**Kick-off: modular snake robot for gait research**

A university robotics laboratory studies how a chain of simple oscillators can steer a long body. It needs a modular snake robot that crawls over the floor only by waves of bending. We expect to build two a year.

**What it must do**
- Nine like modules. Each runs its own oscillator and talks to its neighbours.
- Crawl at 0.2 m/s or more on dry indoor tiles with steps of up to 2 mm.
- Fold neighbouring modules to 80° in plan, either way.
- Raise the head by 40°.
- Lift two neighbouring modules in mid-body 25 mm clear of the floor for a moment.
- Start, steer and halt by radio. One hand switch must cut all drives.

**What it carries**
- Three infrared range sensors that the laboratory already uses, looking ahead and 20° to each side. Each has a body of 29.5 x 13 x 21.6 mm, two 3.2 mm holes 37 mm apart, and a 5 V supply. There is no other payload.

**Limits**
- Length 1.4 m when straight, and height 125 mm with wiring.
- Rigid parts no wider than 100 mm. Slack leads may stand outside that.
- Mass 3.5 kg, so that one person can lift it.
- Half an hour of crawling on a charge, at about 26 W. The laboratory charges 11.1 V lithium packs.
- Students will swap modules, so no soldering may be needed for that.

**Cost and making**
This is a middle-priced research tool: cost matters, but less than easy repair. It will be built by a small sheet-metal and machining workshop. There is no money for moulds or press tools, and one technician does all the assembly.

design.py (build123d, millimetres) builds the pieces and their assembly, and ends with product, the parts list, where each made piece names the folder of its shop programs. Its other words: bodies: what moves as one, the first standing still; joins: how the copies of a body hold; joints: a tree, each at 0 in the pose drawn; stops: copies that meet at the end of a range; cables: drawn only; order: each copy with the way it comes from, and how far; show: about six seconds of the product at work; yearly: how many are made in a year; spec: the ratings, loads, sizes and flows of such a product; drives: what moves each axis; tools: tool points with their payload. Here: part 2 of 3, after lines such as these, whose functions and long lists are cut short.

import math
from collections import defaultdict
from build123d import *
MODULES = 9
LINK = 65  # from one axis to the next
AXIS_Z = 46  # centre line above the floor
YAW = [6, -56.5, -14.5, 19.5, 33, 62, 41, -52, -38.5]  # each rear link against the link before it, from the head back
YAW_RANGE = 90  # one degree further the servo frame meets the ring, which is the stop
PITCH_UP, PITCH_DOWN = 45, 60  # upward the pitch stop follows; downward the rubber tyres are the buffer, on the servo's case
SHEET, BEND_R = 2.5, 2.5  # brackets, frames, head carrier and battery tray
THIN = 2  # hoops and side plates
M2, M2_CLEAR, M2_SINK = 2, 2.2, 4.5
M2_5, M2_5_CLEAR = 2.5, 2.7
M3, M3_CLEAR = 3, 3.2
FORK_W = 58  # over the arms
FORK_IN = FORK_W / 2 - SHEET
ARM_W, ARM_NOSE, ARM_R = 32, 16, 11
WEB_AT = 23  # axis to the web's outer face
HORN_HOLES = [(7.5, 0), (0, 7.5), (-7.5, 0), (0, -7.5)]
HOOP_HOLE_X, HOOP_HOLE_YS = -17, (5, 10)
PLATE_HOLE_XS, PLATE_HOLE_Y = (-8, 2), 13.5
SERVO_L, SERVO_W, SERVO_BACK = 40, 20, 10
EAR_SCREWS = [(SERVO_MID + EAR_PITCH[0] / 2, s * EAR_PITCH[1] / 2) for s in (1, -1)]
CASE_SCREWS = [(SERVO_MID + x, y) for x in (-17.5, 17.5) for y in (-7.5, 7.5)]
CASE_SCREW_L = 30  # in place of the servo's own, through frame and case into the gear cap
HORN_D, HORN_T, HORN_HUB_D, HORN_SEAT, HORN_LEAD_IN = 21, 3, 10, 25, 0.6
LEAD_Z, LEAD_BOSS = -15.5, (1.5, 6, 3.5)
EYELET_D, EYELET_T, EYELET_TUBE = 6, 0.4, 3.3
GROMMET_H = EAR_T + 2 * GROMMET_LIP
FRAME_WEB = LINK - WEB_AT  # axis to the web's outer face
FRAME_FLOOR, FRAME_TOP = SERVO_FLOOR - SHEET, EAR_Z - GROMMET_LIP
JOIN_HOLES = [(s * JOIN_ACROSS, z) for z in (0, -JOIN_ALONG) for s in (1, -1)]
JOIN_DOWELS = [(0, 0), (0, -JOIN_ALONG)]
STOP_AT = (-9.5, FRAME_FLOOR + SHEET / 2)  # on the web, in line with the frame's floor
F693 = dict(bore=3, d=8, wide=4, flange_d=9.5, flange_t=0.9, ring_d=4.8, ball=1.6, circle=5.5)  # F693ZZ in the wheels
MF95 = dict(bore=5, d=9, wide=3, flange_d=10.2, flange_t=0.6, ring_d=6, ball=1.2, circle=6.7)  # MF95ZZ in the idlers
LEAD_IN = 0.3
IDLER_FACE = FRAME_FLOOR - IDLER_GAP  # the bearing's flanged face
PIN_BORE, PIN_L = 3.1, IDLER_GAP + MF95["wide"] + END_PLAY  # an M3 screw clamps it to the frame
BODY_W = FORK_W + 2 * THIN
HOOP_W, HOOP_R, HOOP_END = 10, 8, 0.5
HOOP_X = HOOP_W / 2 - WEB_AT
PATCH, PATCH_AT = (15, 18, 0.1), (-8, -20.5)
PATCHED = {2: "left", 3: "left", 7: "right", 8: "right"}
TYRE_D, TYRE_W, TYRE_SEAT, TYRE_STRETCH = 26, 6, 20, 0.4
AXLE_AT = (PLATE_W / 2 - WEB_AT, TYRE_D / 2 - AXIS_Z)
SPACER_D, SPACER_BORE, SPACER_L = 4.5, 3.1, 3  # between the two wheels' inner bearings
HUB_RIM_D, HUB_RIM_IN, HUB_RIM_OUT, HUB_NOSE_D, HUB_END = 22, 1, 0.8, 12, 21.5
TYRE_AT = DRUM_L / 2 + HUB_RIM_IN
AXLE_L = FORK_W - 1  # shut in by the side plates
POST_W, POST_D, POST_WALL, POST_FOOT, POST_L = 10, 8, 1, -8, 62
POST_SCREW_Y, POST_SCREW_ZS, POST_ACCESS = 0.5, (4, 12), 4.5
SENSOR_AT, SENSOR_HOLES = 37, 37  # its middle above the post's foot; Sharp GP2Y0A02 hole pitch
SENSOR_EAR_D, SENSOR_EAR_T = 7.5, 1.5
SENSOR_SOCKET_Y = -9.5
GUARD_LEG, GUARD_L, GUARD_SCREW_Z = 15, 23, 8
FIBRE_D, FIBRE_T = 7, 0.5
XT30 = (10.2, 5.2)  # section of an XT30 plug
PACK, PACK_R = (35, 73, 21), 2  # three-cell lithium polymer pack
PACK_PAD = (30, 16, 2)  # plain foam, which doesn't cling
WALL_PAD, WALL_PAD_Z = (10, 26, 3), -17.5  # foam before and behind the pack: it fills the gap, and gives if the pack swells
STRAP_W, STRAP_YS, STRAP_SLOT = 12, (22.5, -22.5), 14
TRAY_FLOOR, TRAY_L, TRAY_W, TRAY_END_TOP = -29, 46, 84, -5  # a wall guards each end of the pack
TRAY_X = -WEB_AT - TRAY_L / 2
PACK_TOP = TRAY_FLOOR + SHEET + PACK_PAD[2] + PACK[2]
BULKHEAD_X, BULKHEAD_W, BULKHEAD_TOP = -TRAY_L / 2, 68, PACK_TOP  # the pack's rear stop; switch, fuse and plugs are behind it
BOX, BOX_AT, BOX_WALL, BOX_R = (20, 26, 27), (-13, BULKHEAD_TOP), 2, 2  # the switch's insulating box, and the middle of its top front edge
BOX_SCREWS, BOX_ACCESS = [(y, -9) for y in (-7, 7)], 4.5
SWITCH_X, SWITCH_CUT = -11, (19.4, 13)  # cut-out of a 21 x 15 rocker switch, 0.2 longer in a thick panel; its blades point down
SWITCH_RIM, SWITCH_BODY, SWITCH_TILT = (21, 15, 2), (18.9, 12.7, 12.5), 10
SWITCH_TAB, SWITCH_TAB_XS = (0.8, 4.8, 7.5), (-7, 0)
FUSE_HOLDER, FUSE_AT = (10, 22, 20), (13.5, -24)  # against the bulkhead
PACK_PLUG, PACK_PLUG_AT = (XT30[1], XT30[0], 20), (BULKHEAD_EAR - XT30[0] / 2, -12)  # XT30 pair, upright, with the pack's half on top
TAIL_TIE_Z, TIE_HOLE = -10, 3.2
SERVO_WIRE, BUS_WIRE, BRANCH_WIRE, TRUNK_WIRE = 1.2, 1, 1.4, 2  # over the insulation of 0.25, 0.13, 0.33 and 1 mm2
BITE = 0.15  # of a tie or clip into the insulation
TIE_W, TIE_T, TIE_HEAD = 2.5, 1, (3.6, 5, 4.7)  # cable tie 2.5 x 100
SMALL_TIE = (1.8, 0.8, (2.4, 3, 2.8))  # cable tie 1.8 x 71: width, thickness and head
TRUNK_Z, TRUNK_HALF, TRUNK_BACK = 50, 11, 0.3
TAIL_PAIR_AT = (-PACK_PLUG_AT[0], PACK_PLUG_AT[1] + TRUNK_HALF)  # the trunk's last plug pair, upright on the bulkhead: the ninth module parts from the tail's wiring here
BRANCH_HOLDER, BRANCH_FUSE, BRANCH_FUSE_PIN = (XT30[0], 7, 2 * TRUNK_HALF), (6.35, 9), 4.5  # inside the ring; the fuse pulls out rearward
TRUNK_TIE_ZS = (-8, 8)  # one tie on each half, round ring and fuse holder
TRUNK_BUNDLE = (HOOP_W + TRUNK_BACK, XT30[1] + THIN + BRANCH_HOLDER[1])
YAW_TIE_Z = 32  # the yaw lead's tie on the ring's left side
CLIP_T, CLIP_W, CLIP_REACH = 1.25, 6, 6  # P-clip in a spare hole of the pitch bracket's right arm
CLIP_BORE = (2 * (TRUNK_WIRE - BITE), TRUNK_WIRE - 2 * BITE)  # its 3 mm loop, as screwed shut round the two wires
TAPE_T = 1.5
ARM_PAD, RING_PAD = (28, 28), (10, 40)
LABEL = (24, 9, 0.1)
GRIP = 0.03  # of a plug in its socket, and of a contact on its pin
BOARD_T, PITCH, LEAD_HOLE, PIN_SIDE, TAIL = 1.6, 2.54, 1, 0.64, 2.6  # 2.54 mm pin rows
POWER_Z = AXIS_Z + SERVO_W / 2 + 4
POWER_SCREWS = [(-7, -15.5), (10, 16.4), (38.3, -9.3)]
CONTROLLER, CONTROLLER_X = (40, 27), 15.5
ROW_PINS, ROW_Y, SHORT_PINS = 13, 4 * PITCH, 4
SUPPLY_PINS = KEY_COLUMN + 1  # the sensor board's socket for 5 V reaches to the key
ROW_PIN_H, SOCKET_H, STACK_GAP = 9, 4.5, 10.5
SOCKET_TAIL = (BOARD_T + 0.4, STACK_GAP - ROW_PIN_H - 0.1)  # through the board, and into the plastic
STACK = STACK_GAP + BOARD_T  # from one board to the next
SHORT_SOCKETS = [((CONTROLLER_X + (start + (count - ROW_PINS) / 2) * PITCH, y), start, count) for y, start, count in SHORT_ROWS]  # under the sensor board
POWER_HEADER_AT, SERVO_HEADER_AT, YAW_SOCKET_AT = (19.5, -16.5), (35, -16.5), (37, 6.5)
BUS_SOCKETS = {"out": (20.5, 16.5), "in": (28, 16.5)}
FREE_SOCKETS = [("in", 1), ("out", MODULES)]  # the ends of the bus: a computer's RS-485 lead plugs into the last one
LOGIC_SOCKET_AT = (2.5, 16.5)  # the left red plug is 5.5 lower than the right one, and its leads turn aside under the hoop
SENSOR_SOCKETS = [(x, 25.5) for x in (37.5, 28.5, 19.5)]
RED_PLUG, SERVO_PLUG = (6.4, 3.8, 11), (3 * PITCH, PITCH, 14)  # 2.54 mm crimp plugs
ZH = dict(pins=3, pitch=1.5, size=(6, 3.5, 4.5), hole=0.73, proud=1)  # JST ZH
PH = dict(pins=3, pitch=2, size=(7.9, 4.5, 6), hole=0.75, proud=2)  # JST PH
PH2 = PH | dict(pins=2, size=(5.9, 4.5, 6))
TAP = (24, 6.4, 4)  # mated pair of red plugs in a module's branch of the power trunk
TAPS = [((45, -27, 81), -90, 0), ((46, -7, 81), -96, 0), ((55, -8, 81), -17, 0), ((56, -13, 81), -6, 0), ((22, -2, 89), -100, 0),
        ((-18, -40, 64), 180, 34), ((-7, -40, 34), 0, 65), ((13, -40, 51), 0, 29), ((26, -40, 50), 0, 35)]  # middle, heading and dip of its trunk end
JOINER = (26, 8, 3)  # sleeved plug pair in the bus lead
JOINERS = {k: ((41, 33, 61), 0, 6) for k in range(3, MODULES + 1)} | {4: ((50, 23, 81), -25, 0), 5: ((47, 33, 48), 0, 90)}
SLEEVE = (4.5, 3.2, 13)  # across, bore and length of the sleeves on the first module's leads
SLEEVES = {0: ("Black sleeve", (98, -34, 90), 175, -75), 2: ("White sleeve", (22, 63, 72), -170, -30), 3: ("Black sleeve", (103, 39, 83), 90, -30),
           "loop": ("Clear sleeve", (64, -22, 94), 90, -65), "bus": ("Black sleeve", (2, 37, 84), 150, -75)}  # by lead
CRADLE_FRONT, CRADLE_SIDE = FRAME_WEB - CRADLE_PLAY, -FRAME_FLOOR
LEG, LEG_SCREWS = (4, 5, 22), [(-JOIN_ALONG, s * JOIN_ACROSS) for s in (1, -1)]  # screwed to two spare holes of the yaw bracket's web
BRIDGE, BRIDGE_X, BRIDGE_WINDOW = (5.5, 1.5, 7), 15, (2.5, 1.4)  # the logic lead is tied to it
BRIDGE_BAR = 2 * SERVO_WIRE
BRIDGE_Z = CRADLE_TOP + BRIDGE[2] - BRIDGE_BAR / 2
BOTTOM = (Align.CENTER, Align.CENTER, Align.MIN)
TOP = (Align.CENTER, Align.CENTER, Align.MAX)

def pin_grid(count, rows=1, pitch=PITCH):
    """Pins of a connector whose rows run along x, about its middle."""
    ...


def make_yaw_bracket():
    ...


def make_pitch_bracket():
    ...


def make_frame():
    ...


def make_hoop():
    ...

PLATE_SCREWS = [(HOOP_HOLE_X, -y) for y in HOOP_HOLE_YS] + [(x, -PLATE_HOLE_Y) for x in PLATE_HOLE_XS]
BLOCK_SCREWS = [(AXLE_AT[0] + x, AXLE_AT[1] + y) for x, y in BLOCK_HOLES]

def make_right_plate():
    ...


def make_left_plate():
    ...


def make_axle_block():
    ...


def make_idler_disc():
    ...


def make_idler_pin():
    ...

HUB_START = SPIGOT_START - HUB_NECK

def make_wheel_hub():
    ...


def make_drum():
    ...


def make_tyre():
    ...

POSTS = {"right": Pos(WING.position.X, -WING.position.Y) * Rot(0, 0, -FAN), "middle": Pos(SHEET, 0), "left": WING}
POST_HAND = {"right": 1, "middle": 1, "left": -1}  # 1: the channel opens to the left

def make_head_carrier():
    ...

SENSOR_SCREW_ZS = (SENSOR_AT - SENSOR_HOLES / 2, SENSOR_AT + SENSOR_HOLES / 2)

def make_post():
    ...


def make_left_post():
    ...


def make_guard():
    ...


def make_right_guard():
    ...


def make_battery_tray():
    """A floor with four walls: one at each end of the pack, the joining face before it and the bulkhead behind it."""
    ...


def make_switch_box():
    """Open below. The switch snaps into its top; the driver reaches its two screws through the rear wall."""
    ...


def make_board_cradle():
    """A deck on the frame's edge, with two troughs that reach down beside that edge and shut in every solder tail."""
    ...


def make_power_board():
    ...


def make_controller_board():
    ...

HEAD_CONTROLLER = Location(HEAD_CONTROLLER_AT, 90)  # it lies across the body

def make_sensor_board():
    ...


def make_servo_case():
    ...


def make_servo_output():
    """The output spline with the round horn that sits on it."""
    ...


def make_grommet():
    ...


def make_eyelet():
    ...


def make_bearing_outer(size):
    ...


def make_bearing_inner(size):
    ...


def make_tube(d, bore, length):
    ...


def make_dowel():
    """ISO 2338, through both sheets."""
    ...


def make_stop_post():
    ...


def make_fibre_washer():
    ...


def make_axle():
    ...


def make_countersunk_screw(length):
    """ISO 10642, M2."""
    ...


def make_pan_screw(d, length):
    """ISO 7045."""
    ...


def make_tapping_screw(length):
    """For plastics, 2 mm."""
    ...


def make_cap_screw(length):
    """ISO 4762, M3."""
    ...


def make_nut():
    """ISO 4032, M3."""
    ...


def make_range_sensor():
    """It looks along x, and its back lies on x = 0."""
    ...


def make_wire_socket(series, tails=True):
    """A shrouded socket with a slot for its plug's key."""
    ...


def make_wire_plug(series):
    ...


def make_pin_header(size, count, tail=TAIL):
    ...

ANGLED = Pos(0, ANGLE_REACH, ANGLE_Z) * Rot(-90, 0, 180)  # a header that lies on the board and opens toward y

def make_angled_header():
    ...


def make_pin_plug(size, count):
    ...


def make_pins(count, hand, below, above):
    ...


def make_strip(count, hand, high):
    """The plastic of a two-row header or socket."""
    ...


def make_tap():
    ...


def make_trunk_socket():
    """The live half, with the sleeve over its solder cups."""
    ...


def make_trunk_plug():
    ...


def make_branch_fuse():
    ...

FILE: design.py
FUSE_SEAT = Pos(-BRANCH_HOLDER[0] / 2, 0) * Rot(0, -90, 0)


def make_branch_holder():
    with BuildPart() as holder:
        Box(*BRANCH_HOLDER)
        fillet(holder.edges(), 1)
        with Locations(FUSE_SEAT), Locations(*pin_grid(2)):
            Box(PIN_SIDE - GRIP, PIN_SIDE, BRANCH_FUSE_PIN + LEAD_IN, align=TOP, mode=Mode.SUBTRACT)
    return holder.part


def make_block(size, radius=0):
    with BuildPart() as block:
        Box(*size, align=BOTTOM)
        if radius:
            fillet(block.edges(), radius)
    return block.part


def make_tie(long, wide, band=TIE_W, thick=TIE_T, head=TIE_HEAD):
    """A cable tie, drawn tight round a bundle of that size; its head is toward -x."""
    with BuildPart() as tie:
        with BuildSketch():
            RectangleRounded(long + 2 * thick, wide + 2 * thick, thick)
            Rectangle(long, wide, mode=Mode.SUBTRACT)
        extrude(amount=band / 2, both=True)
        with Locations((-long / 2, 0)):
            Box(*head, align=(Align.MAX, Align.CENTER, Align.CENTER))
    return tie.part


CLIP_EYE = (0, CLIP_REACH, 2 * CLIP_T + CLIP_BORE[1] / 2)


def make_clip():
    with BuildPart() as clip:
        with BuildSketch(Plane.YZ):
            with Locations((-CLIP_W / 2, 0)):
                Rectangle(CLIP_W / 2 + CLIP_REACH - CLIP_BORE[0] / 2, 2 * CLIP_T, align=Align.MIN)
            with Locations(CLIP_EYE[1:]):
                SlotOverall(CLIP_BORE[0] + 2 * CLIP_T, CLIP_BORE[1] + 2 * CLIP_T)
                SlotOverall(*CLIP_BORE, mode=Mode.SUBTRACT)
        extrude(amount=CLIP_W / 2, both=True)
        Hole(M2_CLEAR / 2)
    return clip.part


def make_strap():
    """Round the pack and the tray's floor."""
    with BuildPart() as strap:
        with BuildSketch(Plane.XZ) as loop:
            with Locations((0, TRAY_FLOOR)):
                Rectangle(PACK[0], PACK_TOP - TRAY_FLOOR, align=(Align.CENTER, Align.MIN))
            fillet(loop.vertices().group_by(Axis.Y)[-1], PACK_R)
            inside = loop.face()
            offset(amount=TAPE_T)
            add(inside, mode=Mode.SUBTRACT)
        extrude(amount=STRAP_W / 2, both=True)
    return strap.part


ROCKER_R, ROCKER_W = SWITCH_BODY[0] / 2 - 1.2, SWITCH_BODY[1] - 2


def make_switch():
    """The panel's face lies on z = 0."""
    with BuildPart() as switch:
        Box(*SWITCH_RIM, align=BOTTOM)
        Box(*SWITCH_BODY, align=TOP)
        with BuildSketch(Plane.XZ):  # snaps
            end = SWITCH_BODY[0] / 2 - 0.1
            Polygon((end, -SHEET + 0.3), (end, -8), (end + 0.9, -SHEET - 0.3), align=None)
            mirror(about=Plane.YZ)
        extrude(amount=3, both=True)
        with Locations((0, 0, -4.5)):
            Box(2 * ROCKER_R + 0.3, ROCKER_W + 0.3, SWITCH_BODY[2], align=BOTTOM, mode=Mode.SUBTRACT)
        with Locations(Location((0, 0, SWITCH_RIM[2] / 2), (90, 0, 0))):
            Cylinder(0.65, ROCKER_W + 1.3, mode=Mode.SUBTRACT)
        with Locations(*[(x, 0, -SWITCH_BODY[2]) for x in SWITCH_TAB_XS]):
            Box(*SWITCH_TAB, align=TOP)
    return switch.part


def make_rocker():
    with BuildPart() as rocker:
        with BuildSketch(Plane.XZ):
            hollow, horn = 1.3, 1.3 + ROCKER_R * math.tan(math.radians(SWITCH_TILT))
            Circle(ROCKER_R)
            Polygon((0, hollow), (-ROCKER_R, horn), (-ROCKER_R, -2), (ROCKER_R, -2), (ROCKER_R, horn), align=None, mode=Mode.INTERSECT)
        extrude(amount=ROCKER_W / 2, both=True)
        Cylinder(0.6, ROCKER_W + 1.1, rotation=(90, 0, 0))
    return rocker.part


# ---------------------------------------------------------------- Where each copy lies, what it moves with, and when it goes in
# Every screw in metal is set with medium thread lock
PLACES, BODIES, JOINS = defaultdict(list), defaultdict(list), []
FLIP = Rot(180, 0, 0)
X, Y, Z = Vector(1, 0, 0), Vector(0, 1, 0), Vector(0, 0, 1)
NUMBERS = range(1, MODULES + 1)

MODULE = {1: Rot(0, 0, -90)}  # on the floor under each pitch axis, x forward
for k in NUMBERS[1:]:
    MODULE[k] = MODULE[k - 1] * Pos(-LINK, 0) * Rot(0, 0, YAW[k - 1]) * Pos(-LINK, 0)
YAW_FORK = {k: MODULE[k] * Pos(LINK, 0, AXIS_Z) for k in NUMBERS}
YAW_SERVO = {k: YAW_FORK[k] * Rot(0, 0, -YAW[k - 1]) for k in NUMBERS}
PITCH_JOINT = {k: MODULE[k] * Pos(0, 0, AXIS_Z) * Rot(90, 0, 0) for k in NUMBERS}
BOARD_LINK = {k: f"board link {k}" for k in NUMBERS}  # yaw bracket, ring, pitch servo and boards
WHEEL_LINK = {0: "head"} | {k: f"wheel link {k}" for k in NUMBERS}  # pitch bracket, hoop, side plates and the next yaw servo


def point(place, at=(0, 0, 0)):
    return (place * Pos(at)).position


def way(place, along):
    return point(place, along) - place.position


def listed(vector):
    return [round(c, 4) for c in vector]


def copy(piece, body, place):
    PLACES[piece].append(place)
    BODIES[body].append(name := f"{piece}-{len(PLACES[piece])}")
    return name


def put(names, place=None, side=Z, travel=12):
    """A step of the order: the copies come from that side of the place."""
    step = {"put": [names] if isinstance(names, str) else list(names)}
    return step | {"from": listed(way(place, side)), "travel": travel} if place else step


def group(name, steps, place=None, side=Z, travel=12):
    return [{"group": name, "steps": steps}, put("@" + name, place, side, travel)]


def fit(piece, body, *places, side=Z, travel=12, on=None, by=None):
    """Places copies that go in together; returns their step."""
    names = [copy(piece, body, place) for place in places]
    JOINS.extend([name, on, by] for name in names if on)
    return put(names, places[0], side, travel)


def first(step):
    return step["put"][0]


def last(piece):
    return f"{piece}-{len(PLACES[piece])}"


def bearing(kind, place, outer_body, inner_body, seat):
    rings = [copy(kind + " outer ring", outer_body, place), copy(kind + " inner ring", inner_body, place)]
    JOINS.append([rings[0], seat, "press"])
    return put(rings, place, Z, 6)


def tie(piece, body, place, *bundle):
    """A cable tie or strap, closed round the copies of its bundle."""
    name = copy(piece, body, place)
    JOINS.extend([name, held, "tie"] for held in bundle)
    return put(name) | {"in_place": "tied"}


def dowels(at, body, frame):
    return fit("Dowel", body, *[at * Pos(FRAME_WEB - SHEET, y, z) * Rot(0, 90, 0) for y, z in JOIN_DOWELS], on=frame, by="press")


def servo_unit(name, at, turned, body, next_body):
    """A servo in its frame. Its horn belongs to the next link."""
    ears = [at * Pos(x, y, FRAME_TOP) for x, y in EAR_SCREWS]
    servo = [put([copy("Servo case", body, at), copy("Servo output", next_body, turned)]),
             fit("Ear grommet", body, *ears),
             fit("Ear eyelet", body, *[ear * Pos(0, 0, GROMMET_H) for ear in ears])]
    return [put(frame := copy("Servo frame", body, at)),
            dowels(at, body, frame),
            *group(name + " servo", servo, at, -X, 55),
            fit("Case screw", body, *[at * Pos(x, y, FRAME_FLOOR) * FLIP for x, y in CASE_SCREWS], travel=CASE_SCREW_L + 2),
            fit("Ear screw", body, *[ear * Pos(0, 0, GROMMET_H + EYELET_T) for ear in ears], travel=18)]


def arm_screws(arm, body):
    return fit("Countersunk screw", body, *[arm * Pos(x, y, FORK_W / 2) for x, y in HORN_HOLES])


def fork(piece, at, next_at, body, servo_body, hoops):
    """A bracket, screwed to the frame behind it, with its idler disc and its hoops. A pitch bracket first gets its stop post."""
    steps = [fit(piece, body, at, side=X)]
    if piece == "Pitch bracket":
        post = fit("Stop post", body, at * Pos(-WEB_AT, *STOP_AT) * Rot(0, 90, 0), side=-Z, on=last(piece), by="press")
        steps = group(f"bracket of {body}", [put(last(piece)), post], at, X)
    steps += [fit("Pan screw M2x5", body, *[next_at * Pos(FRAME_WEB + SHEET, y, z) * Rot(0, 90, 0) for y, z in JOIN_HOLES], travel=42)]
    disc = copy("Idler disc", body, at * Pos(0, 0, -FORK_IN))
    steps += group(f"idler of {body}", [put(disc), bearing("Idler bearing", at * Pos(0, 0, IDLER_FACE), body, servo_body, disc)], at, Z) + [arm_screws(at * FLIP, body)]
    for hoop in (at, at * FLIP)[:hoops]:
        steps.append(fit("Hoop", body, hoop * Pos(HOOP_X, 0), side=Y, travel=35))
        steps += [fit("Countersunk screw", body, *[hoop * Pos(HOOP_HOLE_X, y, s * BODY_W / 2) * Rot(90 - 90 * s, 0, 0) for y in HOOP_HOLE_YS]) for s in (1, -1)]
    return steps


def cradle(k):
    """It goes in from above: its hook snaps under the servo, and its leg is screwed to the yaw bracket."""
    at = MODULE[k] * Pos(0, 0, AXIS_Z)
    return [fit("Board cradle", BOARD_LINK[k], at, travel=45, on=f"Servo case-{2 * k}", by="snap"),
            fit("Cradle screw", BOARD_LINK[k], *[at * Pos(FRAME_WEB + SHEET, y, z) * Rot(0, 90, 0) for y, z in LEG_SCREWS], travel=42)]


def close_joint(at, body, servo_body):
    """The idler pin puts the bracket on the axis; then the other arm is screwed to the horn. Both centre screws go in through the pivot holes."""
    pin = at * Pos(0, 0, FRAME_FLOOR) * FLIP
    return [fit("Idler pin", servo_body, pin), fit("Pan screw M3x6", servo_body, pin * Pos(0, 0, PIN_L)), arm_screws(at, body), fit("Pan screw M3x6", body, at * Pos(0, 0, HORN_SEAT))]


WHEEL = {(k, side): f"{side} wheel {k}" for k in NUMBERS for side in ("right", "left")}


def wheel(body, axle_body, at):
    hub = copy("Wheel hub", body, at)
    return [put(hub), fit("Tyre", body, at * Pos(0, 0, TYRE_AT), on=hub, by="press"),  # stretched over the rim into its groove
            *[bearing("Bearing", end * Pos(0, 0, F693["flange_t"]), body, axle_body, hub) for end in (at * Pos(0, 0, HUB_END), at * Pos(0, 0, HUB_START) * FLIP)]]


def undercarriage(k):
    """Two side plates with the axle and its wheels between them."""
    at, body = PITCH_JOINT[k], WHEEL_LINK[k]
    centre = at * Pos(*AXLE_AT)
    rolling = wheel(WHEEL[k, "right"], body, centre)
    rolling += [fit("Drum", WHEEL[k, "right"], centre, side=-Z, on=last("Wheel hub"), by="press"),
                fit("Axle", body, centre, travel=AXLE_L), fit("Wheel spacer", body, centre, side=-Z, travel=36)]
    rolling += group(WHEEL[k, "left"], wheel(WHEEL[k, "left"], body, centre * FLIP), centre, -Z, 30)
    steps = []
    for side, s in (("right", 1), ("left", -1)):
        screws = lambda holes: fit("Countersunk screw", body, *[at * Pos(x, y, s * BODY_W / 2) * Rot(90 - 90 * s, 0, 0) for x, y in holes])
        plate = copy(f"Side plate {side}", body, at * Pos(0, 0, s * FORK_W / 2))
        block = fit("Axle block", body, centre * Pos(0, 0, s * FORK_W / 2) * Rot(0, 90 + 90 * s, 0))
        steps += group(f"{side} plate {k}", [put(plate), block, screws(BLOCK_SCREWS)], at, s * Z) + [screws(PLATE_SCREWS)]
        if PATCHED.get(k) == side:
            steps.append(fit("Tape patch", body, at * Pos(*PATCH_AT, s * BODY_W / 2) * Rot(90 - 90 * s, 0, 0), on=plate, by="glue"))
        if side == "right":
            steps += group(f"axle {k}", rolling, at, -Z, 60)
    return steps


SENSOR_PLUGS = []


def nose():
    """The carrier with three posts, each with a guard and a range sensor."""
    at, body = YAW_SERVO[1] * Pos(FRAME_WEB, 0), WHEEL_LINK[0]
    steps = [fit("Head carrier", body, at, side=X), fit("Countersunk screw", body, *[at * Pos(SHEET, y, z) * Rot(0, 90, 0) for y, z in JOIN_HOLES])]
    for name in POSTS:
        post, hand = at * POSTS[name] * Pos(0, 0, POST_FOOT), POST_HAND[name]
        web = post * Pos(POST_D / 2, -hand * POST_W / 2, GUARD_SCREW_Z) * Rot(90 * hand, 0, 0)
        sensor = post * Pos(POST_D, 0, SENSOR_AT) * Rot(90 - 90 * hand, 0, 0)
        socket = sensor * Pos(PH["size"][2], SENSOR_SOCKET_Y) * Rot(0, -90, 0)
        ears = [post * Pos(POST_D, 0, z) * Rot(0, 90, 0) for z in SENSOR_SCREW_ZS]
        blade_y = -hand * (POST_W / 2 + POST_WALL * (name == "middle"))
        built = [put(copy("Left post" if hand < 0 else "Sensor post", body, post)),
                 fit("Right guard" if name == "right" else "Guard", body, post * Pos(0, blade_y, -POST_WALL), side=-hand * Y),
                 fit("Pan screw M3x5", body, web * Pos(0, 0, POST_WALL)),
                 fit("Nut", body, web * Pos(0, 0, -POST_WALL) * FLIP * Rot(0, 0, 90)),
                 put([copy("Range sensor", body, sensor), copy("Range sensor socket", body, socket)], sensor, X),
                 fit("Fibre washer", body, *[ear * Pos(0, 0, SENSOR_EAR_T) for ear in ears], travel=22),
                 fit("Cap screw", body, *[ear * Pos(0, 0, SENSOR_EAR_T + FIBRE_T) for ear in ears], travel=28),
                 put([copy("Nut", body, ear * Pos(0, 0, -POST_WALL) * FLIP * Rot(0, 0, 90)) for ear in ears], post, hand * Y) | {"path": [listed(way(post, -3.3 * X)), listed(way(post, 12 * hand * Y))]},
                 fit("Sensor plug", body, socket, on=last("Range sensor socket"), by="press")]
        steps += group(f"{name} sensor", built, post, X, 35)
        steps.append(fit("Pan screw M2x3", body, *[post * Pos(POST_WALL, hand * POST_SCREW_Y, z) * Rot(0, 90, 0) for z in POST_SCREW_ZS], travel=30))
        SENSOR_PLUGS.append(socket)
    return steps


TRAY = MODULE[MODULES] * Pos(TRAY_X, 0, AXIS_Z)
BOX_PLACE = TRAY * Pos(BULKHEAD_X, *BOX_AT)
SWITCH = BOX_PLACE * Pos(SWITCH_X, 0) * Rot(0, 0, 90)
ROCKER = SWITCH * Pos(0, 0, SWITCH_RIM[2] / 2)
FUSE_PLACE, PLUG_PLACE = TRAY * Pos(BULKHEAD_X - FUSE_HOLDER[0] / 2, *FUSE_AT), TRAY * Pos(BULKHEAD_X - PACK_PLUG[0] / 2, *PACK_PLUG_AT)
PAIR_PLACE = TRAY * Pos(BULKHEAD_X - XT30[1] / 2, *TAIL_PAIR_AT)


def battery():
    """Switch, fuse and plugs are fast to the back of the bulkhead. The pack goes in last, from above, between its pads, and two straps hold it."""
    body, tray = WHEEL_LINK[MODULES], "Battery tray-1"
    switch = [copy("Stop switch", body, SWITCH), copy("Stop switch rocker", "rocker", ROCKER * Rot(0, SWITCH_TILT, 0))]
    steps = [fit("Switch box", body, BOX_PLACE, side=-X),
             fit("Pan screw M2x5", body, *[BOX_PLACE * Pos(-SHEET, y, z) * Rot(0, -90, 0) for y, z in BOX_SCREWS], travel=25)]
    JOINS.append([switch[0], last("Switch box"), "snap"])
    for piece, band, place, at in (("Fuse holder", "Fuse tie", FUSE_PLACE, FUSE_AT), ("Pack plug", "Plug tie", PLUG_PLACE, PACK_PLUG_AT)):
        steps += [fit(piece, body, place, travel=40), tie(band, body, place * Pos(SHEET / 2, 0, TAIL_TIE_Z - at[1]), last(piece), tray)]
    pair = PAIR_PLACE * Rot(0, 0, 90)  # only the live half is tied, so the ninth module's half pulls out upward
    steps += [fit("Trunk socket", body, pair, travel=40), tie("Plug tie", body, PAIR_PLACE * Pos(SHEET / 2, 0, TAIL_TIE_Z - TAIL_PAIR_AT[1]), last("Trunk socket"), tray),
              fit("Trunk plug", body, pair, on=last("Trunk socket"), by="press")]
    steps += [put(switch, SWITCH, Z, 24), fit("Pack pad", body, *[TRAY * Pos(0, y, TRAY_FLOOR + SHEET) for y in STRAP_YS], travel=45, on=tray, by="glue"),
              *[fit("Wall pad", body, TRAY * Pos(s * (TRAY_L / 2 - SHEET), 0, WALL_PAD_Z) * Rot(0, -90 * s, 0), on=tray, by="glue") for s in (1, -1)],
              fit("Battery pack", body, TRAY * Pos(0, 0, PACK_TOP - PACK[2]), travel=45)]
    return steps + [tie("Pack strap", body, TRAY * Pos(0, y), "Battery pack-1", tray) for y in STRAP_YS]


RING_EDGE = {k: YAW_FORK[k] * Pos(-WEB_AT, -FORK_W / 2, TRUNK_Z - AXIS_Z) for k in NUMBERS}  # the inner rear edge of the ring's right side
TRUNK_PLACE = {k: RING_EDGE[k] * Pos(XT30[0] / 2 - TRUNK_BACK, -THIN - XT30[1] / 2) for k in NUMBERS}
HOLDER_PLACE = {k: RING_EDGE[k] * Pos(BRANCH_HOLDER[0] / 2 - TRUNK_BACK, BRANCH_HOLDER[1] / 2) for k in NUMBERS}
CLIP_PLACE = {k: PITCH_JOINT[k] * Pos(PLATE_HOLE_XS[0], PLATE_HOLE_Y, FORK_W / 2) for k in NUMBERS}
YAW_HOLD = {k: YAW_FORK[k] * Pos(HOOP_X, FORK_W / 2, YAW_TIE_Z - AXIS_Z) for k in NUMBERS}  # the faces that the tied leads lie on
LOGIC_HOLD = {k: MODULE[k] * Pos(BRIDGE_X, CRADLE_SIDE, AXIS_Z + BRIDGE_Z) * Rot(0, 90, 0) for k in NUMBERS}
TIED = SERVO_WIRE - BITE


def lead_holds(k):
    """The trunk is held on both sides of each joint: by its plug pair on the board link, and by a clip on the wheel link. Yaw lead and logic lead have a tie each."""
    body, bundle = BOARD_LINK[k], RING_EDGE[k] * Pos(TRUNK_BUNDLE[0] / 2 - TRUNK_BACK, BRANCH_HOLDER[1] - TRUNK_BUNDLE[1] / 2)
    steps = [fit("Branch fuse holder", body, HOLDER_PLACE[k], side=-X), fit("Trunk socket", body, TRUNK_PLACE[k], side=-Y),
             fit("Trunk plug", body, TRUNK_PLACE[k], on=last("Trunk socket"), by="press")]  # the first module's plug is a blank cap
    steps += [tie("Trunk tie", body, bundle * Pos(0, 0, z), last(half), last("Branch fuse holder"), f"Hoop-{3 * k - 1}") for half, z in zip(("Trunk socket", "Trunk plug"), TRUNK_TIE_ZS)]
    return steps + [fit("Branch fuse", body, HOLDER_PLACE[k] * FUSE_SEAT, travel=6, on=last("Branch fuse holder"), by="press"),
                    fit("Trunk clip", WHEEL_LINK[k], CLIP_PLACE[k]), fit("Pan screw M2x5", WHEEL_LINK[k], CLIP_PLACE[k] * Pos(0, 0, 2 * CLIP_T)),
                    tie("Yaw lead tie", body, YAW_HOLD[k] * Pos(0, (THIN - TIED) / 2) * Rot(0, 0, 90), f"Hoop-{3 * k - 2}"),
                    tie("Logic lead tie", body, LOGIC_HOLD[k] * Pos(0, (TIED - BRIDGE[1]) / 2), f"Board cradle-{k}")]


def pin_rows(body, board, at):
    """Two stacking headers on a board; returns their steps and their pins."""
    rows = [[copy("Stack header", body, row), copy("Stack header pins", body, row)] for row in (at * Pos(0, ROW_Y), at * Pos(0, -ROW_Y))]
    JOINS.extend([pins, board, "solder"] for _, pins in rows)
    return [put(row, at) for row in rows], [pins for _, pins in rows]


def socket_row(piece, body, board, at, pins):
    strip, tails = copy(piece, body, at * FLIP), copy(piece + " tails", body, at * FLIP)
    JOINS.extend([[tails, board, "solder"], [tails, strip, "press"], [strip, pins, "press"]])
    return put([strip, tails], at, -Z)

def electronics(k):
    """The stack of boards, the pads and the plugs of one module. Three screws hold the power board on its cradle."""
    body, base = BOARD_LINK[k], MODULE[k] * Pos(0, 0, POWER_Z)
    top = base * Pos(0, 0, BOARD_T)
    board = copy("Power board", body, base)
    rows, pins = pin_rows(body, board, top * Pos(CONTROLLER_X, 0))
    built, plugs = [put(board), *rows], []
    for piece, plug, at, rise in (("Power header", "Power plug", POWER_HEADER_AT, Pos(0, 0, PITCH)), ("Logic socket", "Logic plug", LOGIC_SOCKET_AT, Pos()),
                                  ("Servo header", "Servo plug", SERVO_HEADER_AT, Pos(0, 0, PITCH)), ("Yaw socket", "Servo plug", YAW_SOCKET_AT, ANGLED * Pos(0, 0, PITCH)),
                                  *[("Bus socket", (name, k) not in FREE_SOCKETS and "Bus plug", at, Pos()) for name, at in BUS_SOCKETS.items()]):
        built.append(fit(piece, body, top * Pos(at), on=board, by="solder"))
        if plug:  # plugs hold by their spring contacts and pull out by hand
            plugs.append(fit(plug, body, top * Pos(at) * rise, travel=14, on=last(piece), by="press"))
    steps = group(f"power board {k}", built, base, Z, 25) + [fit("Board screw", body, *[top * Pos(at) for at in POWER_SCREWS], travel=20)] + plugs
    seat = base * Pos(CONTROLLER_X, 0, STACK)
    if k == 1:
        above = base * Pos(0, 0, STACK)
        board = copy("Sensor board", body, above)
        built = [put(board)] + [socket_row("Supply socket" if count == SUPPLY_PINS else "Short socket", body, board, above * Pos(x, y), pins[0 if y > 0 else 1])
                                for (x, y), _, count in SHORT_SOCKETS]
        rows, pins = pin_rows(body, board, above * HEAD_CONTROLLER * Pos(0, 0, BOARD_T))
        for at in SENSOR_SOCKETS:
            rows += [fit("Sensor socket", body, above * Pos(*at, BOARD_T), on=board, by="solder")]
            rows += [fit("Sensor plug", body, above * Pos(*at, BOARD_T), on=last("Sensor socket"), by="press")]
        steps += group("sensor board", built + rows, base, Z, 15)
        seat = above * HEAD_CONTROLLER * Pos(0, 0, STACK)
    board = copy("Controller board", body, seat)
    built = [put(board)] + [socket_row("Stack socket", body, board, seat * Pos(0, y), row) for y, row in zip((ROW_Y, -ROW_Y), pins)]
    steps += group(f"controller {k}", built + [fit("Label", body, seat * Pos(0, 0, BOARD_T), on=board, by="glue")], base, Z, 15)
    steps += [fit("Arm pad", body, YAW_FORK[k] * Pos(ARM_NOSE - ARM_PAD[0] / 2, 0, FORK_W / 2), on=f"Yaw bracket-{k}", by="glue"),
              fit("Ring pad", body, YAW_FORK[k] * Pos(HOOP_X, 0, BODY_W / 2), on=f"Hoop-{3 * k - 2}", by="glue"),
              *lead_holds(k), fit("Trunk plug pair", body, hanging(k, *TAPS[k - 1]))]
    if k in JOINERS:
        steps.append(fit("Bus plug pair", body, hanging(k, *JOINERS[k]) * Pos(0, 0, -JOINER[2] / 2)))
    return steps


def hanging(k, at, heading, dip):
    """The place of a plug pair in its leads: flat on top of a module, or on edge beside it. z points away from the body."""
    roll = -math.copysign(90, at[1] * math.cos(math.radians(heading))) if dip else 0
    return MODULE[k] * Pos(at) * Rot(0, 0, heading) * Rot(0, dip, 0) * Rot(roll, 0, 0)


# Each link is built aside. They are joined from the tail forward, so that a cradle's screws are driven through a yaw bracket that is still empty
ORDER, link = [], servo_unit("yaw 1", YAW_SERVO[1], YAW_FORK[1], WHEEL_LINK[0], BOARD_LINK[1]) + nose()
for k in NUMBERS:
    ahead = group(WHEEL_LINK[k - 1], link, YAW_FORK[k], X, 45)
    link = servo_unit(f"pitch {k}", PITCH_JOINT[k], PITCH_JOINT[k], BOARD_LINK[k], WHEEL_LINK[k])
    link += fork("Yaw bracket", YAW_FORK[k], PITCH_JOINT[k], BOARD_LINK[k], WHEEL_LINK[k - 1], 2)
    ahead += close_joint(YAW_FORK[k], BOARD_LINK[k], WHEEL_LINK[k - 1])
    ORDER = group(BOARD_LINK[k], link, PITCH_JOINT[k], X, 45) + close_joint(PITCH_JOINT[k], WHEEL_LINK[k], BOARD_LINK[k]) + cradle(k) + ahead + ORDER
    behind = MODULE[k] * Pos(-LINK, 0, AXIS_Z)
    if k < MODULES:
        link = servo_unit(f"yaw {k + 1}", YAW_SERVO[k + 1], YAW_FORK[k + 1], WHEEL_LINK[k], BOARD_LINK[k + 1])
    else:
        link = [put(copy("Battery tray", WHEEL_LINK[k], TRAY)), dowels(behind, WHEEL_LINK[k], "Battery tray-1")]
    link += fork("Pitch bracket", PITCH_JOINT[k], behind, WHEEL_LINK[k], BOARD_LINK[k], 1) + undercarriage(k)
ORDER = link + ORDER
for k in NUMBERS:
    ORDER += electronics(k)
SLEEVE_LINK = {lead: WHEEL_LINK[0] if at[0] > LINK else BOARD_LINK[1] for lead, (_, at, *_) in SLEEVES.items()}
ORDER += [fit(piece, SLEEVE_LINK[lead], hanging(1, *at) * Rot(0, 90, 0)) for lead, (piece, *at) in SLEEVES.items()] + battery()

# ---------------------------------------------------------------- Wiring. Way points lie in a module's frame
CABLES = []
WHITE, RED, BLACK, PINK, ORANGE = "white plastic", "#d8301f plastic", "black plastic", "#d83a58 plastic", "#f07820 plastic"
FLAT, PAIR, FEED = (WHITE, RED, BLACK), (RED, BLACK), (PINK, BLACK)


def on(k, points, link=BOARD_LINK):
    return [(link[k], point(MODULE[k], at)) for at in points]


def mouth(body, place, at, out=Z, across=X):
    """Where wires leave a plug or a case, or pass a clip: body, point, heading and the way their row runs."""
    return body, point(place, at), way(place, out), way(place, across)


def lay(d, colours, start, points, end):
    """Wires side by side from mouth to mouth; they twist evenly, so that each core meets its own pin."""
    stops = [start, *points, (*end[:2], -end[2], end[3])]
    chords = [b[1] - a[1] for a, b in zip(stops, stops[1:])]
    smooth = [None, *[(a / a.length ** 2 + b / b.length ** 2).normalized() for a, b in zip(chords, chords[1:])], None]
    headings = [stop[2] if stop[2:] else heading for stop, heading in zip(stops, smooth)]
    sides, held = [start[3]], 0
    for n, (old, new) in enumerate(zip(headings, headings[1:]), 1):
        sides.append(sides[-1] - (old + new) * sides[-1].dot(new) / (1 + old.dot(new)))
        if stops[n][2:]:
            twist = math.atan2(sides[n].cross(stops[n][3]).dot(new), sides[n].dot(stops[n][3]))
            for m in range(held + 1, n + 1):
                turn = twist * (m - held) / (n - held)
                sides[m] = sides[m] * math.cos(turn) + headings[m].cross(sides[m]) * math.sin(turn)
            held = n
    for n, colour in enumerate(colours):
        aside = d * (n - (len(colours) - 1) / 2)
        CABLES.append({"d": d, "finish": colour, "through": [[stop[0], listed(stop[1] + side * aside), listed(heading)] for stop, side, heading in zip(stops, sides, headings)]})


def mated(series):
    return series["size"][2] + series["proud"]


def board_plug(k, at, high, across=X, aside=(0, 0)):
    return mouth(BOARD_LINK[k], MODULE[k] * Pos(aside), (*at, POWER_Z + BOARD_T + high), across=across)


def bus_plug(k, name):
    return board_plug(k, BUS_SOCKETS[name], mated(ZH))


def yaw_plug(k):
    return mouth(BOARD_LINK[k], MODULE[k] * Pos(*YAW_SOCKET_AT, POWER_Z + BOARD_T) * ANGLED, (0, 0, PITCH + SERVO_PLUG[2]), Z, -X)


def trunk(k, end, x, y=0, across=Y):
    """The top of the trunk's plug (1), or the bottom of its socket (-1)."""
    return mouth(BOARD_LINK[k], TRUNK_PLACE[k], (x, y, end * TRUNK_HALF), end * Z, across)


def holder(k, end, x, across=Y):
    """The top (1) or the bottom (-1) of the branch's fuse holder."""
    return mouth(BOARD_LINK[k], HOLDER_PLACE[k], (x, 0, end * BRANCH_HOLDER[2] / 2), end * Z, across)


def tied(k, hold, side, out, across):
    """A flat lead under its tie."""
    return mouth(BOARD_LINK[k], hold[k], (0, side * TIED / 2, 0), out, across)


def clip(k, aside=0):
    return mouth(WHEEL_LINK[k], CLIP_PLACE[k] * Pos(0, aside), CLIP_EYE, X, Y)


def tap(k, end):
    return mouth(BOARD_LINK[k], hanging(k, *TAPS[k - 1]), (end * TAP[0] / 2, 0, 0), end * X, Y)


def joiner(k, end):
    return mouth(BOARD_LINK[k], hanging(k, *JOINERS[k]), (end * JOINER[0] / 2, 0, 0), end * X, Y)


def sleeved(lead):
    """Both ends of that lead's sleeve, if it has one."""
    return [mouth(SLEEVE_LINK[lead], hanging(1, *SLEEVES[lead][1:]), (s * SLEEVE[2] / 2, 0, 0), X, Y) for s in (-1, 1) if lead in SLEEVES]


def lead_boss(body, servo, slant=0):
    """All three cores start in the boss, also where they leave it at a slant."""
    depth = SERVO_WIRE * math.tan(math.radians(slant))
    return mouth(body, servo * Pos(-SERVO_BACK - LEAD_BOSS[0], 0, LEAD_Z) * Rot(0, 0, -slant), (depth, 0, 0), -X, Y)


def most(usual, others):
    """A way for each module."""
    return {k: others.get(k, usual) for k in NUMBERS}


# The yaw lead goes through the ring, not round its front edge, on which the frame closes
# Its arch, between case and ring, is the slack for a full left turn; by then it is drawn straight, between the case and the bracket's web
ROUND_CASE = [(-15, 5, -13), (-10, 14, -7)]  # in the servo's frame
YAW_ARCHES = {1: [(51, 21, 52), (43, 26, 45)], 2: [(50, 24, 45), (47, 25, 43)], 3: [(48, 22, 51), (40, 26, 44)], 4: [(51, 21, 52), (45, 26, 45)], 5: [(51, 21, 51), (47, 26, 43)],
              6: [(51, 21, 49), (48, 21, 45)], 7: [(51, 23, 50), (48, 27, 41)], 8: [(50, 24, 46), (48, 25, 45)], 9: [(51, 23, 48), (44, 26, 43)]}
YAW_LOOPS = most([(42, 26, 24), (34, 37, 16), (24, 43, 37), (20, 40, 55), (17, 34, 77), (32, 34, 86), (39, 35, 74)],
                 {1: [(41, 26, 23), (36, 36, 16), (30, 44, 36), (37, 34, 68)],
                  4: [(43, 25, 24), (33, 40, 16), (24, 54, 32), (17, 52, 48), (16, 36, 79), (30, 35, 86), (38, 36, 74)],
                  5: [(41, 26, 23), (37, 35, 16), (25, 45, 43), (19, 49, 57), (20, 43, 76), (31, 37, 78), (36, 33, 71)]})
PITCH_LOOP = [(-17, 11, 48), (-16, 3, 52), (-14, -12, 58), (-12, -22, 57), (7, -24, 62), (23, -32, 74), (34, -30, 87)]
LOGIC_LEAD = [(44, -23, 69), (39, -9, 68), (38, 12, 69), (29, 20, 68)]  # along the web and the board's left edge, to its tie
LOGIC_BOW = [(10, 24, 68), (7, 23, 72), (4, 19, 73)]  # from the tie into the plug
FUSE_LOOP = [(42, -39, 26), (38, -35, 16), (38, -21, 18), (41, -19, 26)]  # from the trunk's socket round the ring's rear edge to the fuse
BUS_OUT = most([(22, 15, 86)], {1: [(20, 21, 71), (20, 25, 70), (17, 31, 67), (8, 35, 69)]})
BUS_OVER = most([(-30, 10, 88)], {1: [(-24, 15, 90)], 2: [(-29, 5, 93)], 3: [(-31, 4, 95)], 4: [(-30, 5, 94)]})
BUS_TO = {2: [(65, 10, 86), (46, 6, 95), (31, 14, 89)], 3: [(74, 32, 65)], 4: [(80, 6, 86)], 5: [(73, 36, 60), (66, 38, 30), (54, 35, 25)], 6: [(94, 22, 61), (77, 36, 54)],
          7: [(95, 22, 61), (77, 36, 54)], 8: [(73, 39, 65), (66, 37, 59)], 9: [(75, 37, 70), (66, 37, 60)]}
BUS_IN = most([(18, 33, 67), (14, 28, 86), (24, 19, 89)], {4: [(30, 28, 82), (26, 22, 80)], 5: [(45, 32, 73), (34, 24, 82), (29, 19, 78)]})
PIGTAILS = {1: [(38, -30, 69), (36, -41, 68), (45, -46, 76)], 2: [(41, -28, 69), (40, -30, 74), (42, -26, 81)], 3: [(40, -29, 72), (46, -35, 80), (69, -32, 81), (75, -20, 81)],
            4: [(39, -30, 72), (45, -36, 80), (70, -35, 81), (77, -21, 81)], 5: [(37, -30, 71), (26, -35, 86), (20, -23, 89)],
            6: [(35, -31, 71), (9, -41, 84), (-27, -41, 82), (-45, -42, 66), (-38, -41, 55)], 7: [(42, -26, 25), (37, -33, 20), (19, -42, 16), (5, -41, 17)],
            8: [(41, -25, 22), (37, -32, 19), (31, -40, 28)], 9: [(44, -24, 23), (36, -36, 18), (47, -48, 21), (48, -51, 37)]}
BRANCHES = {1: [(48, -6, 82), (57, -7, 88), (50, -24, 92), (26, -24, 87), (21, -19, 82)], 2: [(43, 14, 83), (33, 12, 88), (23, -4, 90), (20, -13, 85)],
            3: [(35, -2, 84), (25, -6, 88), (20, -14, 84)], 4: [(34, -9, 85), (27, -10, 87), (21, -14, 84)], 5: [(29, 17, 90), (39, 13, 90), (32, -4, 87), (22, -13, 83)],
            6: [(5, -39, 79), (16, -29, 87), (19, -19, 83)], 7: [(-13, -40, 60), (-3, -40, 77), (15, -29, 88), (19, -19, 83)],
            8: [(-4, -40, 66), (1, -38, 80), (15, -28, 88), (19, -19, 83)], 9: [(10, -40, 66), (13, -33, 83), (19, -20, 84)]}
PITCH_SPAN = [(15, -35, 51), (22, -40, 32), (43, -44, 25)]  # the trunk from each clip forward to its module's socket
PAST_HOOP = [(-29, -35, 67)]
YAW_SPANS = {2: [(58, -37, 72), (74, -39, 66), (91, -28, 45)], 3: [(58, -41, 73), (69, -50, 63), (80, -43, 43), (94, -31, 54)], 4: [(52, -44, 73), (54, -60, 62), (62, -51, 41), (73, -40, 49)],
             5: [(44, -40, 74), (31, -50, 66), (40, -47, 48), (61, -41, 53)], 6: [(42, -38, 76), (23, -46, 71), (24, -46, 46), (42, -40, 49)],
             7: [(42, -40, 74), (30, -49, 65), (39, -46, 47), (56, -41, 52)], 8: [(58, -36, 72), (76, -38, 63), (90, -28, 45)], 9: [(58, -37, 72), (76, -40, 61), (88, -31, 45)]}  # from each plug forward to the next hoop
SENSOR_STARTS = [[], [(103, -17, 78), (95, -22, 82)], [(103, 24, 75), (83, 44, 69)], [(105, 26, 75)]]  # on the head, before the sleeve
SENSOR_WAYS = [[(90, -30, 107), (60, -8, 108), (44, 12, 101), (39, 22, 92)], [(81, -29, 89), (71, -29, 93), (52, -19, 99), (35, 6, 100), (30, 21, 93)],
               [(11, 53, 89), (16, 33, 94)], [(97, 50, 92), (88, 43, 93), (84, 26, 89), (70, -1, 101), (68, -14, 102), (71, -18, 84), (67, -26, 77)]]
FROM_LOOP = [(56, -10, 104), (36, 6, 102), (22, 20, 94)]  # the left sensor's signal wire hangs in a loop from a clear sleeve
PACK_LEAD = [(-51, 34, 57), (-61, 36, 67), (-70, 36, 63)]
FROM_PAIR = {PINK: (-36, -35, 64), BLACK: (-37, -35, 68)}  # from the tail's plug pair forward to the clip
FROM_PLUG = [(-72, 36, 25), (-74, 26, 19), (-74, 0, 19), (-74, -24, 20)]
SENSOR_LEADS = [(0, 0, (RED, BLACK, WHITE)), (1, 0, (RED, BLACK, ORANGE)), (2, -1, PAIR), (2, 2, [ORANGE])]  # sensor, place in its plug, cores
HUNG_LOW = (7, 8, 9)  # these modules' pigtails leave the bottom of the fuse holder

for k in NUMBERS:
    arch = [(WHEEL_LINK[k - 1], point(YAW_SERVO[k], at)) for at in ROUND_CASE] + on(k, YAW_ARCHES[k])
    lay(SERVO_WIRE, FLAT, lead_boss(WHEEL_LINK[k - 1], YAW_SERVO[k], 25), arch + [tied(k, YAW_HOLD, -1, -Z, X)] + on(k, YAW_LOOPS[k]), yaw_plug(k))
    lay(SERVO_WIRE, FLAT, lead_boss(BOARD_LINK[k], PITCH_JOINT[k]), on(k, PITCH_LOOP), board_plug(k, SERVO_HEADER_AT, PITCH + SERVO_PLUG[2]))
    lay(TRUNK_WIRE, FEED, trunk(k, -1, -2.5), on(k, FUSE_LOOP), holder(k, -1, -2, -Y))
    lay(BRANCH_WIRE, FEED, holder(k, -1, 2) if k in HUNG_LOW else holder(k, 1, -2), on(k, PIGTAILS[k]), tap(k, 1))
    lay(BRANCH_WIRE, PAIR, tap(k, -1), on(k, BRANCHES[k]), board_plug(k, POWER_HEADER_AT, PITCH + RED_PLUG[2]))
    lay(SERVO_WIRE, PAIR, holder(k, 1, 2, -Y), on(k, LOGIC_LEAD) + [tied(k, LOGIC_HOLD, 1, -Z, -X)] + on(k, LOGIC_BOW), board_plug(k, LOGIC_SOCKET_AT, mated(PH2)))
    if k > 1:
        lay(TRUNK_WIRE, FEED, trunk(k, 1, 2), on(k, YAW_SPANS[k]) + on(k - 1, PAST_HOOP, WHEEL_LINK) + [clip(k - 1)] + on(k - 1, PITCH_SPAN), trunk(k - 1, -1, 2))
        bus = on(k - 1, BUS_OUT[k - 1]) + (sleeved("bus") if k == 2 else []) + on(k - 1, BUS_OVER[k - 1], WHEEL_LINK) + on(k, BUS_TO[k])
        lay(BUS_WIRE, FLAT, bus_plug(k - 1, "out"), bus, joiner(k, 1) if k in JOINERS else bus_plug(k, "in"))
    if k in JOINERS:
        lay(BUS_WIRE, FLAT, joiner(k, -1), on(k, BUS_IN[k]), bus_plug(k, "in"))
for n, (sensor, pin, colours) in enumerate(SENSOR_LEADS):
    points = on(1, SENSOR_STARTS[n], {1: WHEEL_LINK[0]}) + sleeved(n) + on(1, SENSOR_WAYS[n])
    if colours == [ORANGE]:
        points += sleeved("loop") + on(1, FROM_LOOP)
    lay(BUS_WIRE, colours, mouth(WHEEL_LINK[0], SENSOR_PLUGS[sensor], (pin, 0, mated(PH))), points, board_plug(1, SENSOR_SOCKETS[sensor], STACK + mated(PH), X, (pin, 0)))

# The pack's circuit lies behind the bulkhead; its leads pass the box's windows, and are soldered to the switch's tabs and sleeved
TAIL_LINK, TAB_END = WHEEL_LINK[MODULES], 2 - SWITCH_BODY[2] - SWITCH_TAB[2]
fuse_in, fuse_out = [mouth(TAIL_LINK, FUSE_PLACE, (0, s * FUSE_HOLDER[1] / 2, 3), s * Y) for s in (1, -1)]
plus, minus = [mouth(TAIL_LINK, PLUG_PLACE, (0, s * PACK_PLUG[1] / 4, 0), -Z) for s in (-1, 1)]
inlet, outlet = [mouth(TAIL_LINK, SWITCH, (x + s * SWITCH_TAB[0] / 2, 0, TAB_END), s * X, Y) for x, s in zip(SWITCH_TAB_XS[::-1], (1, -1))]
lay(TRUNK_WIRE, PAIR, mouth(TAIL_LINK, TRAY, (-6, PACK[1] / 2 - 4, PACK_TOP), Z, Y), on(MODULES, PACK_LEAD, WHEEL_LINK), mouth(TAIL_LINK, PLUG_PLACE, (0, 0, PACK_PLUG[2]), Z, Y))
lay(TRUNK_WIRE, [RED], plus, [], fuse_in)
lay(TRUNK_WIRE, [RED], fuse_out, [], inlet)
for colour, start, points, aside in ((PINK, outlet, [], -TRUNK_WIRE / 2), (BLACK, minus, FROM_PLUG, TRUNK_WIRE / 2)):
    pair_in, pair_out = [mouth(TAIL_LINK, PAIR_PLACE, (0, math.copysign(XT30[0] / 4, aside), s * TRUNK_HALF), s * Z) for s in (-1, 1)]
    lay(TRUNK_WIRE, [colour], start, on(MODULES, points, WHEEL_LINK), pair_in)
    span = on(MODULES, [(x + aside / 2, y + 2 * aside, z) for x, y, z in PITCH_SPAN])
    lay(TRUNK_WIRE, [colour], pair_out, on(MODULES, [FROM_PAIR[colour]], WHEEL_LINK) + [clip(MODULES, aside)] + span, trunk(MODULES, -1, 2, aside))

# ---------------------------------------------------------------- Axes and show
STILL = 5
JOINTS, DRIVES = [], []
for k in NUMBERS:
    for n, name, at, front, rear, low, high in ((2 * k - 1, f"yaw {k}", YAW_FORK[k], WHEEL_LINK[k - 1], BOARD_LINK[k], -YAW_RANGE - YAW[k - 1], YAW_RANGE - YAW[k - 1]),
                                                (2 * k, f"pitch {k}", PITCH_JOINT[k] * FLIP, BOARD_LINK[k], WHEEL_LINK[k], -PITCH_DOWN, PITCH_UP)):
        on, moves, sense = (rear, front, -1) if k <= STILL else (front, rear, 1)
        JOINTS.append({"name": name, "type": "hinge", "on": on, "moves": moves, "at": listed(at.position), "axis": listed(way(at, sense * Z)), "range": [low, high]})
        DRIVES.append({"joint": name, "by": [f"Servo case-{n}", f"Servo output-{n}"][::sense], "rated": 0.3, "peak": 0.87, "speed": 300, "brake": False})
JOINTS = JOINTS[:2 * STILL][::-1] + JOINTS[2 * STILL:]
for (k, side), name in WHEEL.items():
    at = PITCH_JOINT[k] * Pos(*AXLE_AT)
    JOINTS.append({"name": name, "type": "hinge", "on": WHEEL_LINK[k], "moves": name, "at": listed(at.position), "axis": listed(way(at, -Z))})
JOINTS.append({"name": "stop switch", "type": "hinge", "on": WHEEL_LINK[MODULES], "moves": "rocker", "at": listed(ROCKER.position), "axis": listed(way(ROCKER, Y)),
               "range": [-2 * SWITCH_TILT, 0], "holds_by": ["Stop switch rocker-1", "Stop switch-1"]})

SWING, WAVE = 45, 780  # serpentine gait: the yaw joints' amplitude, and the length of one wave
SPEED, STRIDE, STRIDES = 240, 60, 12
ARCHES = {6: {6: 12.9, 7: -7.5, 8: -8.5, 9: 12.1}, 12: {2: 11.9, 3: -9, 4: -11.7, 5: 13.3}}  # after that stride, four pitch joints lift two modules 28 off the floor


def slither(bends, rolled, start):
    """One stride. The first module steers along the wave; each of the others follows the hinge before it, so that no wheel skids."""
    for run in range(start, start + STRIDE):
        ahead, turn = 1, math.radians(SWING) / (2 * LINK) * math.cos(2 * math.pi * run / WAVE)
        for k in NUMBERS:
            if k > 1:
                aside, cos, sin = -turn * (LINK + AXLE_AT[0]), math.cos(bends[k]), math.sin(bends[k])
                ahead, follows = ahead * cos + aside * sin, (aside * cos - ahead * sin) / (LINK - AXLE_AT[0])
                bends[k], turn = bends[k] + follows - turn, follows
            for side, s in (("right", 1), ("left", -1)):
                rolled[WHEEL[k, side]] += (ahead + s * turn * (TYRE_AT + TYRE_W / 2)) / (TYRE_D / 2)
    return {f"yaw {k}": round(math.degrees(bends[k]) - YAW[k - 1], 1) for k in NUMBERS[1:]} | {name: round(math.degrees(angle)) for name, angle in rolled.items()}


BENDS, ROLLED, SHOW = {k: math.radians(YAW[k - 1]) for k in NUMBERS}, defaultdict(float), []
for n in range(STRIDES):
    SHOW.append({"move": slither(BENDS, ROLLED, n * STRIDE), "seconds": STRIDE / SPEED, "steady": True})
    if arch := ARCHES.get(n + 1):
        SHOW += [{"move": {f"pitch {k}": angle * up for k, angle in arch.items()}, "seconds": 0.4} for up in (1, 0)]
SHOW += [{"move": {"pitch 1": 35, "yaw 1": 40}, "seconds": 0.6}, {"move": {"yaw 1": -55}, "seconds": 0.8}, {"move": {"pitch 1": 0, "yaw 1": 0}, "seconds": 0.6}]

if __name__ == "__main__":
    frame, hoop, right_plate, left_plate = make_frame(), make_hoop(), make_right_plate(), make_left_plate()
    axle_block, idler_disc, idler_pin, hub, drum, tyre = make_axle_block(), make_idler_disc(), make_idler_pin(), make_wheel_hub(), make_drum(), make_tyre()

    def copies(name, piece):
        return [place * piece for place in PLACES[name]]

    assembly = Compound(children=[
        *copies("Yaw bracket", make_yaw_bracket()),  # Yaw bracket
        *copies("Pitch bracket", make_pitch_bracket()),  # Pitch bracket
        *copies("Servo frame", frame),  # Servo frame
        *copies("Hoop", hoop),  # Hoop
        *copies("Side plate right", right_plate),  # Side plate right
        *copies("Side plate left", left_plate),  # Side plate left
        *copies("Axle block", axle_block),  # Axle block
        *copies("Idler disc", idler_disc),  # Idler disc
        *copies("Idler pin", idler_pin),  # Idler pin
        *copies("Wheel hub", hub),  # Wheel hub
        *copies("Drum", drum),  # Drum
        *copies("Tyre", tyre),  # Tyre
        *copies("Head carrier", make_head_carrier()),  # Head carrier
        *copies("Sensor post", make_post()),  # Sensor post
        *copies("Left post", make_left_post()),  # Left post
        *copies("Guard", make_guard()),  # Guard
        *copies("Right guard", make_right_guard()),  # Right guard
        *copies("Battery tray", make_battery_tray()),  # Battery tray
        *copies("Switch box", make_switch_box()),  # Switch box
        *copies("Board cradle", make_board_cradle()),  # Board cradle
        *copies("Power board", make_power_board()),  # Power board
        *copies("Controller board", make_controller_board()),  # Controller board
        *copies("Sensor board", make_sensor_board()),  # Sensor board
        *copies("Servo case", make_servo_case()),  # Servo case
        *copies("Servo output", make_servo_output()),  # Servo output
        *copies("Ear grommet", make_grommet()),  # Ear grommet
        *copies("Ear eyelet", make_eyelet()),  # Ear eyelet
        *copies("Bearing outer ring", make_bearing_outer(F693)),  # Bearing outer ring
        *copies("Bearing inner ring", make_bearing_inner(F693)),  # Bearing inner ring
        *copies("Idler bearing outer ring", make_bearing_outer(MF95)),  # Idler bearing outer ring
        *copies("Idler bearing inner ring", make_bearing_inner(MF95)),  # Idler bearing inner ring
        *copies("Axle", make_axle()),  # Axle
        *copies("Wheel spacer", make_tube(SPACER_D, SPACER_BORE, SPACER_L)),  # Wheel spacer
        *copies("Dowel", make_dowel()),  # Dowel
        *copies("Stop post", make_stop_post()),  # Stop post
        *copies("Countersunk screw", make_countersunk_screw(5)),  # Countersunk screw
        *copies("Case screw", make_countersunk_screw(CASE_SCREW_L)),  # Case screw
        *copies("Ear screw", make_pan_screw(M2_5, 8)),  # Ear screw
        *copies("Pan screw M2x3", make_pan_screw(M2, 3)),  # Pan screw M2x3
        *copies("Pan screw M2x5", make_pan_screw(M2, 5)),  # Pan screw M2x5
        *copies("Pan screw M3x5", make_pan_screw(M3, 5)),  # Pan screw M3x5
        *copies("Pan screw M3x6", make_pan_screw(M3, 6)),  # Pan screw M3x6
        *copies("Board screw", make_tapping_screw(5)),  # Board screw
        *copies("Cradle screw", make_tapping_screw(6)),  # Cradle screw
        *copies("Cap screw", make_cap_screw(6)),  # Cap screw
        *copies("Nut", make_nut()),  # Nut
        *copies("Fibre washer", make_fibre_washer()),  # Fibre washer
        *copies("Range sensor", make_range_sensor()),  # Range sensor
        *copies("Range sensor socket", make_wire_socket(PH, tails=False)),  # Range sensor socket
        *copies("Sensor socket", make_wire_socket(PH)),  # Sensor socket
        *copies("Sensor plug", make_wire_plug(PH)),  # Sensor plug
        *copies("Yaw socket", make_angled_header()),  # Yaw socket
        *copies("Logic socket", make_wire_socket(PH2)),  # Logic socket
        *copies("Logic plug", make_wire_plug(PH2)),  # Logic plug
        *copies("Bus socket", make_wire_socket(ZH)),  # Bus socket
        *copies("Bus plug", make_wire_plug(ZH)),  # Bus plug
        *copies("Bus plug pair", make_block(JOINER, 0.8)),  # Bus plug pair
        *copies("Power header", make_pin_header(RED_PLUG, 2)),  # Power header
        *copies("Power plug", make_pin_plug(RED_PLUG, 2)),  # Power plug
        *copies("Servo header", make_pin_header(SERVO_PLUG, 3)),  # Servo header
        *copies("Servo plug", make_pin_plug(SERVO_PLUG, 3)),  # Servo plug
        *copies("Trunk plug pair", make_tap()),  # Trunk plug pair
        *copies("Trunk socket", make_trunk_socket()),  # Trunk socket
        *copies("Trunk plug", make_trunk_plug()),  # Trunk plug
        *copies("Branch fuse holder", make_branch_holder()),  # Branch fuse holder
        *copies("Branch fuse", make_branch_fuse()),  # Branch fuse
        *copies("Trunk tie", make_tie(*TRUNK_BUNDLE)),  # Trunk tie
        *copies("Yaw lead tie", make_tie(THIN + TIED, HOOP_W)),  # Yaw lead tie
        *copies("Logic lead tie", make_tie(BRIDGE_BAR, BRIDGE[1] + TIED, *SMALL_TIE)),  # Logic lead tie
        *copies("Trunk clip", make_clip()),  # Trunk clip
        *copies("White sleeve", make_tube(*SLEEVE)),  # White sleeve
        *copies("Black sleeve", make_tube(*SLEEVE)),  # Black sleeve
        *copies("Clear sleeve", make_tube(*SLEEVE)),  # Clear sleeve
        *copies("Stack header", make_strip(ROW_PINS, 1, PITCH)),  # Stack header
        *copies("Stack header pins", make_pins(ROW_PINS, 1, TAIL, ROW_PIN_H)),  # Stack header pins
        *copies("Stack socket", make_strip(ROW_PINS, -1, SOCKET_H)),  # Stack socket
        *copies("Stack socket tails", make_pins(ROW_PINS, -1, *SOCKET_TAIL)),  # Stack socket tails
        *copies("Short socket", make_strip(SHORT_PINS, -1, SOCKET_H)),  # Short socket
        *copies("Short socket tails", make_pins(SHORT_PINS, -1, *SOCKET_TAIL)),  # Short socket tails
        *copies("Supply socket", make_strip(SUPPLY_PINS, -1, SOCKET_H)),  # Supply socket
        *copies("Supply socket tails", make_pins(SUPPLY_PINS, -1, *SOCKET_TAIL)),  # Supply socket tails
        *copies("Arm pad", make_block((*ARM_PAD, TAPE_T))),  # Arm pad
        *copies("Ring pad", make_block((*RING_PAD, TAPE_T))),  # Ring pad
        *copies("Pack pad", make_block(PACK_PAD)),  # Pack pad
        *copies("Wall pad", make_block(WALL_PAD)),  # Wall pad
        *copies("Label", make_block(LABEL)),  # Label
        *copies("Tape patch", make_block(PATCH)),  # Tape patch
        *copies("Battery pack", make_block(PACK, PACK_R)),  # Battery pack

        *copies("Pack strap", make_strap()),  # Pack strap
        *copies("Stop switch", make_switch()),  # Stop switch
        *copies("Stop switch rocker", make_rocker()),  # Stop switch rocker
